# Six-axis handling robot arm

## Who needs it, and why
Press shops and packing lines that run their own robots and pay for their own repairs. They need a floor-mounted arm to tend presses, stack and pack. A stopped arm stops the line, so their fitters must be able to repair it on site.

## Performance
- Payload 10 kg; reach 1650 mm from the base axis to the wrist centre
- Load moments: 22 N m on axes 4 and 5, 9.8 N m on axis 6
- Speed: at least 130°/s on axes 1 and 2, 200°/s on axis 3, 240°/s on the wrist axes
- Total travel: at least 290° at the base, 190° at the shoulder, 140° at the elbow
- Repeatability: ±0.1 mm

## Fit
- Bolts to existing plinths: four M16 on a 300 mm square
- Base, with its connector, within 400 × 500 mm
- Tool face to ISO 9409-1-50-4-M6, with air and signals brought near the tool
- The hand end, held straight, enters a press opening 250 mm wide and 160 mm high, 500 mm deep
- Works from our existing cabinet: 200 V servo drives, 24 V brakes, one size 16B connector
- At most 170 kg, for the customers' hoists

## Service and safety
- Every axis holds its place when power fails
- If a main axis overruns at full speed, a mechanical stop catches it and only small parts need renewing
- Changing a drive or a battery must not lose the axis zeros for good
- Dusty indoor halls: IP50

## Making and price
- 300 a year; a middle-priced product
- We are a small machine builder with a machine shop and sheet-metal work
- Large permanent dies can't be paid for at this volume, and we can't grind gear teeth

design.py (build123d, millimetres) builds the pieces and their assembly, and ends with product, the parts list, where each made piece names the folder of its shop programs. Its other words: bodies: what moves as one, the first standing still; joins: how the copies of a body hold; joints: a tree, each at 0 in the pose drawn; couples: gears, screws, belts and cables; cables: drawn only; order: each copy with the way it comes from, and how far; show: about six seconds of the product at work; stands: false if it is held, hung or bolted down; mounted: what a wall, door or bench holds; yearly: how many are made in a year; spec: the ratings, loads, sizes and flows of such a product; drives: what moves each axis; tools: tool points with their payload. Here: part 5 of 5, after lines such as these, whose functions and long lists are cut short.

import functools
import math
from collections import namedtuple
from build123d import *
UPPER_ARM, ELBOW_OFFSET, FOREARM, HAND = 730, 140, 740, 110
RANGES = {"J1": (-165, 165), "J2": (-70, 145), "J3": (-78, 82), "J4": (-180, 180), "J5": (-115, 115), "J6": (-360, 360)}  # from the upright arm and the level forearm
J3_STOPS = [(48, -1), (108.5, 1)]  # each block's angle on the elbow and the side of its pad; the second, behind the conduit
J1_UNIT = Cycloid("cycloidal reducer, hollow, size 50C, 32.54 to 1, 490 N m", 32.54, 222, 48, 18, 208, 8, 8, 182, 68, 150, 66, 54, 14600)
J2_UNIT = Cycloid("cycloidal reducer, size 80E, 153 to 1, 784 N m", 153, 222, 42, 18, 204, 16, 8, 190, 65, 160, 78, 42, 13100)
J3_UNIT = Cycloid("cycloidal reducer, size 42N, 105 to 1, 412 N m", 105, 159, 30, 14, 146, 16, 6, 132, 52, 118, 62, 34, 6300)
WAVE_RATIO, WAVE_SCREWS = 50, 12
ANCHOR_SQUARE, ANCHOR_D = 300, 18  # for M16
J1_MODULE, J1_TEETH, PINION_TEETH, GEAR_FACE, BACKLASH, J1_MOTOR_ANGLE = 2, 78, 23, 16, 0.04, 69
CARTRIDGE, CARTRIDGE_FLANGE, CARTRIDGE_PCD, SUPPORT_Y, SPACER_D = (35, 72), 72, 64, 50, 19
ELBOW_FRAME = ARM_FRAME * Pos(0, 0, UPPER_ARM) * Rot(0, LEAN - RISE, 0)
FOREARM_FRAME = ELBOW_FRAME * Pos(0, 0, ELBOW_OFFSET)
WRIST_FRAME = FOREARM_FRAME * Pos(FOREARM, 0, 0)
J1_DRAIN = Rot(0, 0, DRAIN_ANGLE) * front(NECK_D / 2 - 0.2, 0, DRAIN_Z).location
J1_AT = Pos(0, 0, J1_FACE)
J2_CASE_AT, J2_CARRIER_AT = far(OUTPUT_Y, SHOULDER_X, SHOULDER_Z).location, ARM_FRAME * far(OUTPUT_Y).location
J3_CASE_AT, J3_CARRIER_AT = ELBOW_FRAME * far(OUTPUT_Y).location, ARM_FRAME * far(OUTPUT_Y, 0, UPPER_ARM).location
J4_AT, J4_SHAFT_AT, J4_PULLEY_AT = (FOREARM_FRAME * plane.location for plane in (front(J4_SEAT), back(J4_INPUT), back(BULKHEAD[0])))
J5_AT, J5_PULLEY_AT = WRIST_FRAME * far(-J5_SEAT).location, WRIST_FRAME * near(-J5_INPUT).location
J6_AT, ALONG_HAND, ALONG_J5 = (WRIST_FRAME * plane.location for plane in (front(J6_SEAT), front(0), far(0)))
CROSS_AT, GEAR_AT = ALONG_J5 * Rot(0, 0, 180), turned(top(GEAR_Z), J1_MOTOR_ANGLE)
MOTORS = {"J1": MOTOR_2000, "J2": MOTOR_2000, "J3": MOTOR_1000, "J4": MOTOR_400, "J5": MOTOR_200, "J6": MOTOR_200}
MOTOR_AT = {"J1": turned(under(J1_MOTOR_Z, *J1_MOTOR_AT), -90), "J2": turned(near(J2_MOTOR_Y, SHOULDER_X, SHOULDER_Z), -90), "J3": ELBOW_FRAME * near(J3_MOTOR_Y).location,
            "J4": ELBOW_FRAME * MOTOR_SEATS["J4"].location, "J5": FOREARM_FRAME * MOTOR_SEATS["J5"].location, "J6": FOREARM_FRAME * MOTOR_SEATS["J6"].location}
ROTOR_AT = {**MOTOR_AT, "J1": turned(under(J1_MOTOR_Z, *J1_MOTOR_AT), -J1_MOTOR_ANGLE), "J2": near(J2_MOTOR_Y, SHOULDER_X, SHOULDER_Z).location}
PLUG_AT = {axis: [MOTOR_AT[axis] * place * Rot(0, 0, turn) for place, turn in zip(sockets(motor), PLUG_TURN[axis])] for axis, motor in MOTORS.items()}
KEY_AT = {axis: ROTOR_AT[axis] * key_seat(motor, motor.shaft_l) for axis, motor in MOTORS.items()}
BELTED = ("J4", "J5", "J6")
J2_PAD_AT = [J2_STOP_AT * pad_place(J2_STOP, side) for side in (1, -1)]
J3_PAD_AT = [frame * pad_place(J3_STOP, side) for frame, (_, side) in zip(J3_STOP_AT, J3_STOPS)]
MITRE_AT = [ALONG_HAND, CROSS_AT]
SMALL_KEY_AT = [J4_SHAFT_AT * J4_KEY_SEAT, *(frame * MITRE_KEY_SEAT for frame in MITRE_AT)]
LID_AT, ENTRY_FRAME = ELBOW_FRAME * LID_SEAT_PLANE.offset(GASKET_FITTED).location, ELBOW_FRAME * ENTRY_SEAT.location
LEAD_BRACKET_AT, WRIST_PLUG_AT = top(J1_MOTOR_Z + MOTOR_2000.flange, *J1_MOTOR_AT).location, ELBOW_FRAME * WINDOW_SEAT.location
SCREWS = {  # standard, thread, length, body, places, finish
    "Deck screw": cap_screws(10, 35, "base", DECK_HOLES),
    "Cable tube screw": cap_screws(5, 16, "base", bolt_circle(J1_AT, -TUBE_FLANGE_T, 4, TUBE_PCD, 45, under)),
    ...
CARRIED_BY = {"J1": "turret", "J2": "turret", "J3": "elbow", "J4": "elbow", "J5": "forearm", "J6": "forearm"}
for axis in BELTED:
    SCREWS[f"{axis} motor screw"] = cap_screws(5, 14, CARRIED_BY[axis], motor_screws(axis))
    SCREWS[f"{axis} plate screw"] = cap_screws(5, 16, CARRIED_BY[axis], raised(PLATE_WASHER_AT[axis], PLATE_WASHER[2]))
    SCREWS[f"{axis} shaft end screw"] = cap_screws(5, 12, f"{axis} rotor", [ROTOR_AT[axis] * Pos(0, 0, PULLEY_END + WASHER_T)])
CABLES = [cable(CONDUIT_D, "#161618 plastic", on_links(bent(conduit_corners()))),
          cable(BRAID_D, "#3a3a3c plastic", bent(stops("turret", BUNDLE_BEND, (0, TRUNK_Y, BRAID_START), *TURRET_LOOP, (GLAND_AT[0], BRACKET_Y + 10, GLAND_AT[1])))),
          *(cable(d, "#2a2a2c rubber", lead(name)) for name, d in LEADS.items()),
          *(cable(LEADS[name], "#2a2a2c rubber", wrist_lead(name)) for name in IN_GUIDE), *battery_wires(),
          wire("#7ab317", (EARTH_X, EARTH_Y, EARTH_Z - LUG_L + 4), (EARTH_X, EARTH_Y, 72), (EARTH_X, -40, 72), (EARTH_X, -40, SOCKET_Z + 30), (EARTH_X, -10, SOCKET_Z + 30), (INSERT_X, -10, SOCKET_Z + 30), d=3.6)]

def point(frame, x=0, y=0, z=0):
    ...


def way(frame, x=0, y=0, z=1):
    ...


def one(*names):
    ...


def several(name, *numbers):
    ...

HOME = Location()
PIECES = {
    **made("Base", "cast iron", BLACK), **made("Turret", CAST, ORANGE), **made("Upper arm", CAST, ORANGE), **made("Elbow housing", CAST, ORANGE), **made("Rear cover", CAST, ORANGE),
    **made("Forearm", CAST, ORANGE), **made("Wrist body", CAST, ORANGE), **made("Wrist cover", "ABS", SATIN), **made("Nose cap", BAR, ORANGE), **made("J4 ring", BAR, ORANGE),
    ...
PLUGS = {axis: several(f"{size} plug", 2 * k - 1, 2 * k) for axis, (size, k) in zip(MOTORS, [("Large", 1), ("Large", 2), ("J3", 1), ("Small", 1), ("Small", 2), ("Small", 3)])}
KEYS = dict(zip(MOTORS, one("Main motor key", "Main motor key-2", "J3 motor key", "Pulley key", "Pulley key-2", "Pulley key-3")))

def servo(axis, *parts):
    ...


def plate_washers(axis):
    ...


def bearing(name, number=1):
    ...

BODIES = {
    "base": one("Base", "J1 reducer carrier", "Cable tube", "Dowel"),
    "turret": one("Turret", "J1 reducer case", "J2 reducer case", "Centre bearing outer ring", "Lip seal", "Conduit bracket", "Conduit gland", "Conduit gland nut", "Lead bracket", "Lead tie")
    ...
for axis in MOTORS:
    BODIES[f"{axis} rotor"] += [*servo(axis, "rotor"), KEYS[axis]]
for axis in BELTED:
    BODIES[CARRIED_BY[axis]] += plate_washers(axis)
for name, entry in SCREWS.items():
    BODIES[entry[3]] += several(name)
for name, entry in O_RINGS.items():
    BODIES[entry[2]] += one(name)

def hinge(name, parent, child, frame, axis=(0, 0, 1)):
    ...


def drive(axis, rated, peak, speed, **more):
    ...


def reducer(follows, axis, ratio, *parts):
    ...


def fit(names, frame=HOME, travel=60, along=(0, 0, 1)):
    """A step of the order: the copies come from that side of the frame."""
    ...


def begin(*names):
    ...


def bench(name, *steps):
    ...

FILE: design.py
def drive_in(name, *numbers, travel=None):
    return fit(several(name, *numbers), SCREWS[name][4][numbers[0] - 1 if numbers else 0], travel or SCREWS[name][2] + 30)


def cycloid(axis):
    return [f"{axis} reducer {part}" for part in ("case", "carrier", "sleeve" if axis == "J1" else "input gear")]


def wave(axis):
    return [f"{axis} reducer {part}" for part in ("housing", "output", "input")]


def servo_steps(axis):
    return [begin(*servo(axis)), *(fit(plug, place, 30) for plug, place in zip(PLUGS[axis], PLUG_AT[axis])), fit(KEYS[axis], KEY_AT[axis], 80)]


def sealed_servo(axis, *more):
    return bench(f"{axis} motor", *servo_steps(axis), fit(f"{axis} motor O-ring", MOTOR_AT[axis], 70), *more)


def buffered(block, *pads):
    """Each pad is given with its place and the side of the block that it lies on."""
    return bench(block.lower(), begin(block), *(fit(name, place, 20, (0, side, 0)) for name, place, side in pads))


def mitre_steps(k, screw):
    frame = MITRE_AT[k - 1]
    return [fit(f"Backlash shim-{k}", frame, 60, DOWN), fit(f"Small key-{k + 1}", SMALL_KEY_AT[k], 50), fit(f"Mitre gear-{k}", frame, 60, DOWN), fit(f"Gear washer-{k}", frame, 30, DOWN), drive_in(screw)]


def belt_motor(axis):
    frame, k = MOTOR_AT[axis], BELTED.index(axis) + 1
    return [bench(f"{axis} motor", *servo_steps(axis), fit(f"Motor plate-{k}", frame), drive_in(f"{axis} motor screw", travel=130), fit(f"Small pulley-{k}", frame)),
            fit(f"@{axis} motor", frame, 200), {"put": one(f"{axis} belt"), "in_place": "wound"},  # it is slid on from the side while the motor stands slack
            fit(f"Pulley washer-{k}", frame), drive_in(f"{axis} shaft end screw"), fit(plate_washers(axis), frame), drive_in(f"{axis} plate screw")]


DOWN, NEAR, FAR, AHEAD, BEHIND = (0, 0, -1), (0, -1, 0), (0, 1, 0), (1, 0, 0), (-1, 0, 0)
# The harness comes with its contacts crimped and tested. It is threaded as the links go on; then the contacts click into their shells, and the clamps are closed over their liners. Cables have no step here
# Screws go in with medium threadlocker, but for the earth stud and those of the wrist covers, which are bedded on silicone sealant.
# The cycloidal reducers are filled to four fifths through one plug, and run warm with the other out before it is shut.
# The mitre gears get 95 g of grease, two thirds of their room; the air that is left takes up its swelling, so that 40 K of warming raise the pressure by 0.2 bar.
ORDER = [
    begin("Base"), fit("Dowel"),
    bench("turret", begin("Turret"), fit("Lip seal", HOME, 100, DOWN),
          bench("J1 reducer", begin(*cycloid("J1")), fit("J1 case O-ring"), fit("Centre gear"), drive_in("Centre gear screw"), fit(bearing("Centre")), fit(["J1 face O-ring", "J1 drain O-ring"], along=DOWN),
                fit("Cable tube", HOME, 170, DOWN), drive_in("Cable tube screw")),
          fit("@J1 reducer", HOME, 130, DOWN), drive_in("J1 case screw")),

    fit("@turret", HOME, 80), drive_in("Deck screw", travel=270), fit("Screw plug-8", J1_DRAIN, 120), {"put": one("Tube bush"), "path": [[0, 0, 12], [0, 90, 0]]},
    sealed_servo("J1", fit("Pinion", MOTOR_AT["J1"]), fit("Pinion washer", MOTOR_AT["J1"]), drive_in("Pinion screw")), fit("@J1 motor", HOME, 320),
    fit("Lead bracket", HOME, 80, BEHIND), drive_in("J1 motor screw", travel=290), {"put": one("Lead tie"), "in_place": "tied"},
    bench("J2 reducer", begin(*cycloid("J2")), fit("J2 case O-ring", along=FAR, travel=80)), fit("@J2 reducer", HOME, 150, NEAR), drive_in("J2 case screw", travel=90),
    sealed_servo("J2"), fit("@J2 motor", HOME, 260, FAR), drive_in("J2 motor screw", travel=290), drive_in("J2 draw screw", travel=150),
    fit(several("Screw plug", 1, 2)), fit(several("Screw plug", 3, 4), HOME, 290, FAR), fit(["J2 face O-ring", "Dowel-2"], along=NEAR),
    bench("upper arm", begin("Upper arm"), buffered("Shoulder stop block", *zip(several("Shoulder buffer pad", 1, 2), J2_PAD_AT, (1, -1))),
          fit("@shoulder stop block", along=FAR), drive_in("J2 stop screw", travel=80), fit("Dowel-3", along=FAR), fit(several("Painted plug", 1, 2), along=NEAR)),
    fit("@upper arm", HOME, 120, NEAR), drive_in("Shoulder screw", travel=100),
    bench("elbow", begin("Elbow housing"),
          bench("J3 reducer", begin(*cycloid("J3")), fit("J3 case O-ring", along=FAR, travel=80)), fit("@J3 reducer", HOME, 100, NEAR), drive_in("J3 case screw"),
          fit(several("Screw plug", 5, 6), HOME, 90, FAR), fit(several("Cable gland", 1, 2), along=FAR),
          fit("J3 motor O-ring", HOME, 90, FAR), bench("J3 motor", *servo_steps("J3")), fit("@J3 motor", HOME, 120, FAR), drive_in("J3 motor screw", travel=180), drive_in("J3 draw screw"), fit("J3 face O-ring", along=NEAR),
          fit(["Air outlet", "Tool socket"], ELBOW_FRAME, 60, AHEAD), fit("Shaft guard", J4_PULLEY_AT, 200), fit("Small dowel", J4_AT), fit("J4 ring", J4_AT), fit("Wrist socket", WRIST_PLUG_AT), drive_in("Wrist socket screw", travel=60),
          bench("J4 reducer", begin(*wave("J4")), fit("J4 shaft", J4_SHAFT_AT), drive_in("J4 shaft screw", travel=220)), fit("@J4 reducer", J4_AT, 260), drive_in("J4 case screw"),
          fit(bearing("J4"), J4_PULLEY_AT, 80), {"put": one("Small key"), "path": [way(SMALL_KEY_AT[0], 0, 0, 4), way(J4_PULLEY_AT, 0, 0, 60)]},
          bench("J4 pulley", begin("J4 pulley"), fit(bearing("Guide"), J4_PULLEY_AT)), fit("@J4 pulley", J4_PULLEY_AT), drive_in("J4 set screw", travel=90), fit("Screw plug-7", along=FAR), *belt_motor("J4"),
          bench("J4 hub", begin("J4 hub"), fit("Guide tube", J4_AT, 290)), fit("@J4 hub", J4_AT, 290), drive_in("J4 hub screw"), fit("Guide bush", J4_AT, 30, DOWN), fit("Guide bush-2", J4_AT, 30),
          fit("Lead stay", J4_AT), drive_in("Lead stay screw", travel=210), {"put": one("Wrist tie"), "in_place": "tied"},
          *(buffered(f"Stop block-{k}", (f"Buffer pad-{k}", J3_PAD_AT[k - 1], J3_STOPS[k - 1][1])) for k in (1, 2)),
          fit("@stop block-1", along=NEAR), fit("@stop block-2", along=NEAR), drive_in("J3 stop screw"), fit("Zero mark", along=NEAR), drive_in("Boss screw")),
    fit("@elbow", HOME, 80, FAR), drive_in("Elbow screw", travel=100),
    bench("forearm", begin("Forearm"), fit("Wrist body", WRIST_FRAME, 140, AHEAD), fit("Painted plug-3", WRIST_FRAME), fit("Painted plug-4", WRIST_FRAME, 60, DOWN),
          fit(["J5 inner O-ring", "J5 outer O-ring"], along=NEAR), fit(wave("J5"), HOME, 80, NEAR), drive_in("J5 case screw", travel=60), drive_in("Wrist screw", travel=150),
          bench("J6 reducer", begin(*wave("J6")), fit("Bevel stub", WRIST_FRAME, 60, BEHIND), drive_in("Stub screw"), *mitre_steps(1, "Stub gear screw"), fit("J6 case O-ring", J6_AT, 90, DOWN)),
          fit("@J6 reducer", J6_AT, 100), fit("Nose dowel", J6_AT), fit("Nose cap", J6_AT), drive_in("Nose screw"), fit("Tool flange", J6_AT), drive_in("Tool flange screw"),
          bench("cartridge", begin("Bevel cartridge"), fit(bearing("Cross"), along=NEAR), fit("Bearing spacer", HOME, 70, FAR), fit(bearing("Cross", 2), along=FAR), fit("Cross shaft", HOME, 90, FAR),
                fit("Cross seal", along=FAR), *mitre_steps(2, "Cross gear screw"), fit("Pulley key-4", CROSS_AT, 60, AHEAD), fit("Cartridge O-ring", along=NEAR)),
          fit(several("Small dowel", 4, 5), along=FAR), fit("@cartridge", HOME, 100, FAR), drive_in("Cartridge screw", travel=80),
          fit(bearing("Support"), along=FAR), fit("Support cap", HOME, 70, FAR), drive_in("Support cap screw", travel=70), fit("Blanking plug", along=FAR),
          fit("Small pulley-4", along=FAR), fit("J5 pulley", along=NEAR), drive_in("J5 pulley screw")),
    fit("@forearm", J4_AT, 220),
    *({"put": several("Collar screw", k, k + 1, k + 2, k + 3), "path": [way(FOREARM_FRAME, 40, 0, 0), way(FOREARM_FRAME, 0, 0, rise)]} for k, rise in ((1, 150), (5, -150))),
    *belt_motor("J5"), *belt_motor("J6"), fit("Pulley washer-4", along=FAR), drive_in("Cross shaft screw"), fit(several("Small dowel", 2, 3), along=NEAR), fit("Zero pointer", along=NEAR), drive_in("Pointer screw"),
    bench("conduit bracket", begin("Conduit bracket"), fit("Conduit gland", along=NEAR), fit("Conduit gland nut", along=FAR)), fit("@conduit bracket", HOME, 120, NEAR), drive_in("Conduit bracket screw", travel=100),
    fit("Elbow gland", along=NEAR), drive_in("Elbow gland screw"), fit(several("Clamp liner", 1, 2), along=NEAR), fit(several("Conduit clamp", 1, 2), HOME, 80, NEAR),
    *(fit(several(name, 1, 2, 3, 4), along=NEAR) for name in ("Clamp sleeve", "Clamp washer")), drive_in("Clamp screw", travel=70),
    bench("panel", begin("Connector plate"), fit("Main connector", along=BEHIND), drive_in("Connector screw"), fit("Air inlet", along=BEHIND), fit("Air inlet nut", along=AHEAD),
          fit("Battery bracket", along=AHEAD), drive_in("Battery bracket screw", travel=100), fit(several("Standoff", 1, 2, 3, 4), along=FAR), drive_in("Standoff screw", travel=12),
          fit("Junction board", along=FAR), drive_in("Board screw"), fit(several("Encoder cell", 1, 2), along=FAR), {"put": one("Cable tie", "Cable tie-2", "Harness tie"), "in_place": "tied"}),
    fit("Earth washer", HOME, 100, NEAR), drive_in("Earth screw", travel=100),
    *({"put": one(name), "path": [[0, 40, 0], [-150, 0, 0]]} for name in ("Earth nut", "Earth lug", "Earth washer-2", "Earth nut-2")), fit("@panel", HOME, 120, BEHIND), drive_in("Panel screw"),
    fit("Wrist plug", WRIST_PLUG_AT), fit("Rear gasket", LID_AT), fit("Rear cover", LID_AT), drive_in("Rear cover screw"), fit("Wrist cover", along=NEAR), fit("Wrist cover-2", along=FAR),
    *(drive_in("Wrist cover screw", k + 1, k + 2, k + 3) for k in range(0, 12, 3)),
]

product = {
    "name": "Six-axis handling robot, 10 kg, 1650 mm",
    "yearly": 300,
    "pieces": PIECES,
    "bodies": BODIES,
    "joins": [
        [*one("Guide tube", "J4 hub"), "glue"], [*one("Zero mark", "Elbow housing"), "glue"], [*one("Lip seal", "Turret"), "press"], [*one("Cross seal", "Bevel cartridge"), "press"],
        [*one("Shaft guard", "Elbow housing"), "glue"], [*one("Blanking plug", "Support cap"), "press"], [*one("Tube bush", "Cable tube"), "press"],
        *([f"Buffer pad-{k}", f"Stop block-{k}", "glue"] for k in (1, 2)), *([f"Shoulder buffer pad-{k}", "Shoulder stop block-1", "glue"] for k in (1, 2)),
        *([f"Small dowel-{k}", f"{seat}-1", "press"] for k, seat in enumerate(("Elbow housing", "J4 ring", "J4 ring", "Forearm", "Wrist body"), 1)), [*one("Nose dowel", "Wrist body"), "press"],
        [*one("Dowel", "Base"), "press"], *([f"Dowel-{k}", "Upper arm-1", "press"] for k in (2, 3)),
        *([*one(*pair), "press"] for pair in [("Centre bearing inner ring", "Centre gear"), ("J4 bearing inner ring", "J4 shaft"), ("Support bearing inner ring", "Bevel cartridge")]),
        *([*one(f"{name} bearing outer ring", housing), "glue"] for name, housing in (("Centre", "Turret"), ("J4", "Elbow housing"), ("Support", "Support cap"), ("Guide", "J4 pulley"))),  # retaining compound, which sets without loading the balls
        *([f"Cross bearing outer ring-{k}", "Bevel cartridge-1", "glue"] for k in (1, 2)),  # it sets after the gear's end screw has clamped the inner rings
        *([plug, servo(axis, part)[0], "press"] for axis in MOTORS for plug, part in zip(PLUGS[axis], ("stator", "encoder"))),  # each is pushed on and locked by its own ring
        [*one("Wrist plug", "Wrist socket"), "press"],  # it is pushed in and latches
        *([f"Cable tie-{k}", f"Encoder cell-{k}", "tie"] for k in (1, 2)), [*one("Lead tie", "Lead bracket"), "tie"], [*one("Wrist tie", "Lead stay"), "tie"],
        *([f"Guide bush-{k}", "Guide tube-1", "press"] for k in (1, 2)),
    ],
    "joints": [
        hinge("J1", "base", "turret", J1_AT), hinge("J2", "turret", "upper arm", J2_CASE_AT), hinge("J3", "upper arm", "elbow", J3_CASE_AT, DOWN),
        hinge("J4", "elbow", "forearm", J4_AT), hinge("J5", "forearm", "wrist", ALONG_J5, DOWN), hinge("J6", "wrist", "flange", J6_AT),
        hinge("J1 input", "turret", "J1 input", GEAR_AT), hinge("J4 input", "elbow", "J4 input", J4_PULLEY_AT), hinge("J5 input", "forearm", "J5 input", J5_PULLEY_AT),
        hinge("J6 input", "wrist", "J6 input", J6_AT), hinge("cross shaft", "wrist", "cross shaft", CROSS_AT * Pos(0, 0, SUPPORT_Y)),
        *(hinge(f"{axis} rotor", CARRIED_BY[axis], f"{axis} rotor", ROTOR_AT[axis]) for axis in MOTORS),
    ],
    "couples": [
        reducer("J1 input", "J1", J1_UNIT.ratio, "sleeve", "carrier"),
        {"follows": "J1 rotor", "drive": "J1 input", "ratio": J1_TEETH / PINION_TEETH, "between": one("Pinion", "Centre gear")},
        reducer("J2 rotor", "J2", -J2_UNIT.ratio, "input gear", "carrier"), reducer("J3 rotor", "J3", -J3_UNIT.ratio, "input gear", "carrier"),
        reducer("J4 input", "J4", WAVE_RATIO, "input", "output"), reducer("J5 input", "J5", -WAVE_RATIO, "input", "output"), reducer("J6 input", "J6", -WAVE_RATIO, "input", "output"),
        {"follows": "cross shaft", "drive": "J6 input", "ratio": -1, "between": one("Mitre gear-2", "Mitre gear")},
        {"follows": "J4 rotor", "drive": "J4 input", "between": one("Small pulley", "J4 pulley"), "belt": "J4 belt-1"},
        {"follows": "J5 rotor", "drive": "J5 input", "between": one("Small pulley-2", "J5 pulley"), "belt": "J5 belt-1"},
        {"follows": "J6 rotor", "drive": "cross shaft", "between": one("Small pulley-3", "Small pulley-4"), "belt": "J6 belt-1"},  # the motor also makes up for the tilt of J5, turn for turn
    ],
    # Each rating is the lower of the reducer's own and the motor's through its gearing at 80 %; J4's unit is chosen for its bearing, and its drive limits the torque.
    # Tilt on the output bearings: J1 is rated for 1764 N m, and 3528 for a moment; J4 for 313, and 1200 for a moment.
    # With 10 kg, 114 beyond the flange, the controller's ramps hold the tool to 10 m/s2, which gives 1300 and 280 N m; an emergency stop at the drives' peaks gives 2300 and 550.
    "drives": [drive("J1", 490, 1225, 163), drive("J2", 780, 1960, 148), drive("J3", 267, 801, 223), drive("J4", 39, 98, 270), drive("J5", 25, 56, 270), drive("J6", 16, 34, 360, **{"with": "J5"})],
    "tools": [{"on": "Tool flange-1", "at": point(WRIST_FRAME, HAND), "payload_kg": 10}],
    # Rails; all but the cells' 3.6 V and the air come from the cabinet through the main connector.
    #   Motor power: six servo drives on a 310 V link. J1, J2: 11 A rated, 33 A peak, 4 x 1.5 mm2, 40 A plugs. J3: 5.6 A, 17 A peak, 4 x 1 mm2, 23 A plug.
    #     J4: 2.8 A, 8.4 A peak; J5, J6: 1.6 A, 4.8 A peak; 4 x 0.5 mm2, 9 A plugs. Contacts bear the peaks; a peak of 3 s warms a wire by under 10 K.
    #     In the main connector the nine phases of J1 to J3 have 40 A contacts, those of J4 to J6 and the brakes 10 A, the signals 4 A.
    #     Each motor's "power" lead carries its phases and its earth. Each drive has its breaker and overcurrent trip. The J5 and J6 leads part at the wrist plug.
    #   Brakes: 24 V, 4 A supply, fused; one relay output of each drive, 0.8 A for J1 and J2, 0.5 A for J3, 0.3 A for J4 to J6, on a pair in that motor's "power" lead.
    #   Encoders: 5 V, 0.2 A from each drive, with an RS-485 pair, in that motor's "encoder" lead.
    #   Turn counts: 3.6 V, 0.3 mA from the two cells through a 125 mA fuse and a diode each on the junction board to the connector, bridged there to a pair in each "encoder" lead.
    #   Tool: 24 V, fused at 2 A, and six signals in the "tool signals" lead to the tool socket; air at 0.6 MPa in the 6 mm "air" tube.
    #   Earth: 4 mm2 from the connector's earth contact to the plated stud in the base.
    #   Stop buttons and the door switch are on the cabinet and the pendant; two channels cut the drives' torque and the brake supply. The arm has no fan.
    "cables": CABLES,
    "order": ORDER,
    "show": [
        {"move": {"J1": 55, "J2": 42, "J3": -30, "J5": -42}, "seconds": 1.2}, {"move": {"J2": 58, "J3": -34, "J5": -22, "J6": 90}, "seconds": 0.7},
        {"move": {"J2": 30, "J3": -20, "J5": -64}, "seconds": 0.7}, {"move": {"J1": -115, "J4": 90, "J5": -20, "J6": -90}, "seconds": 1.6},
        {"move": {"J2": 52, "J3": 8, "J4": 0, "J5": -70, "J6": -180}, "seconds": 0.9}, {"move": {axis: 0 for axis in RANGES}, "seconds": 1.3},
    ],
    "stands": False,
    "mounted": ["Base-1"],
    "spec": {"grams": 150000,
             "loads": [{"on": "Tool flange-1", "newtons": 100, "way": [0, 0, -1]}, *({"joint": axis, "newton_metres": moment} for axis, moment in (("J4", 22), ("J5", 22), ("J6", 9.8)))],
             "volts": 200, "ip": 50, "mates": [["Tool flange-1", "PCD 50"], ["Base-1", f"holes {ANCHOR_SQUARE}"]]},
}
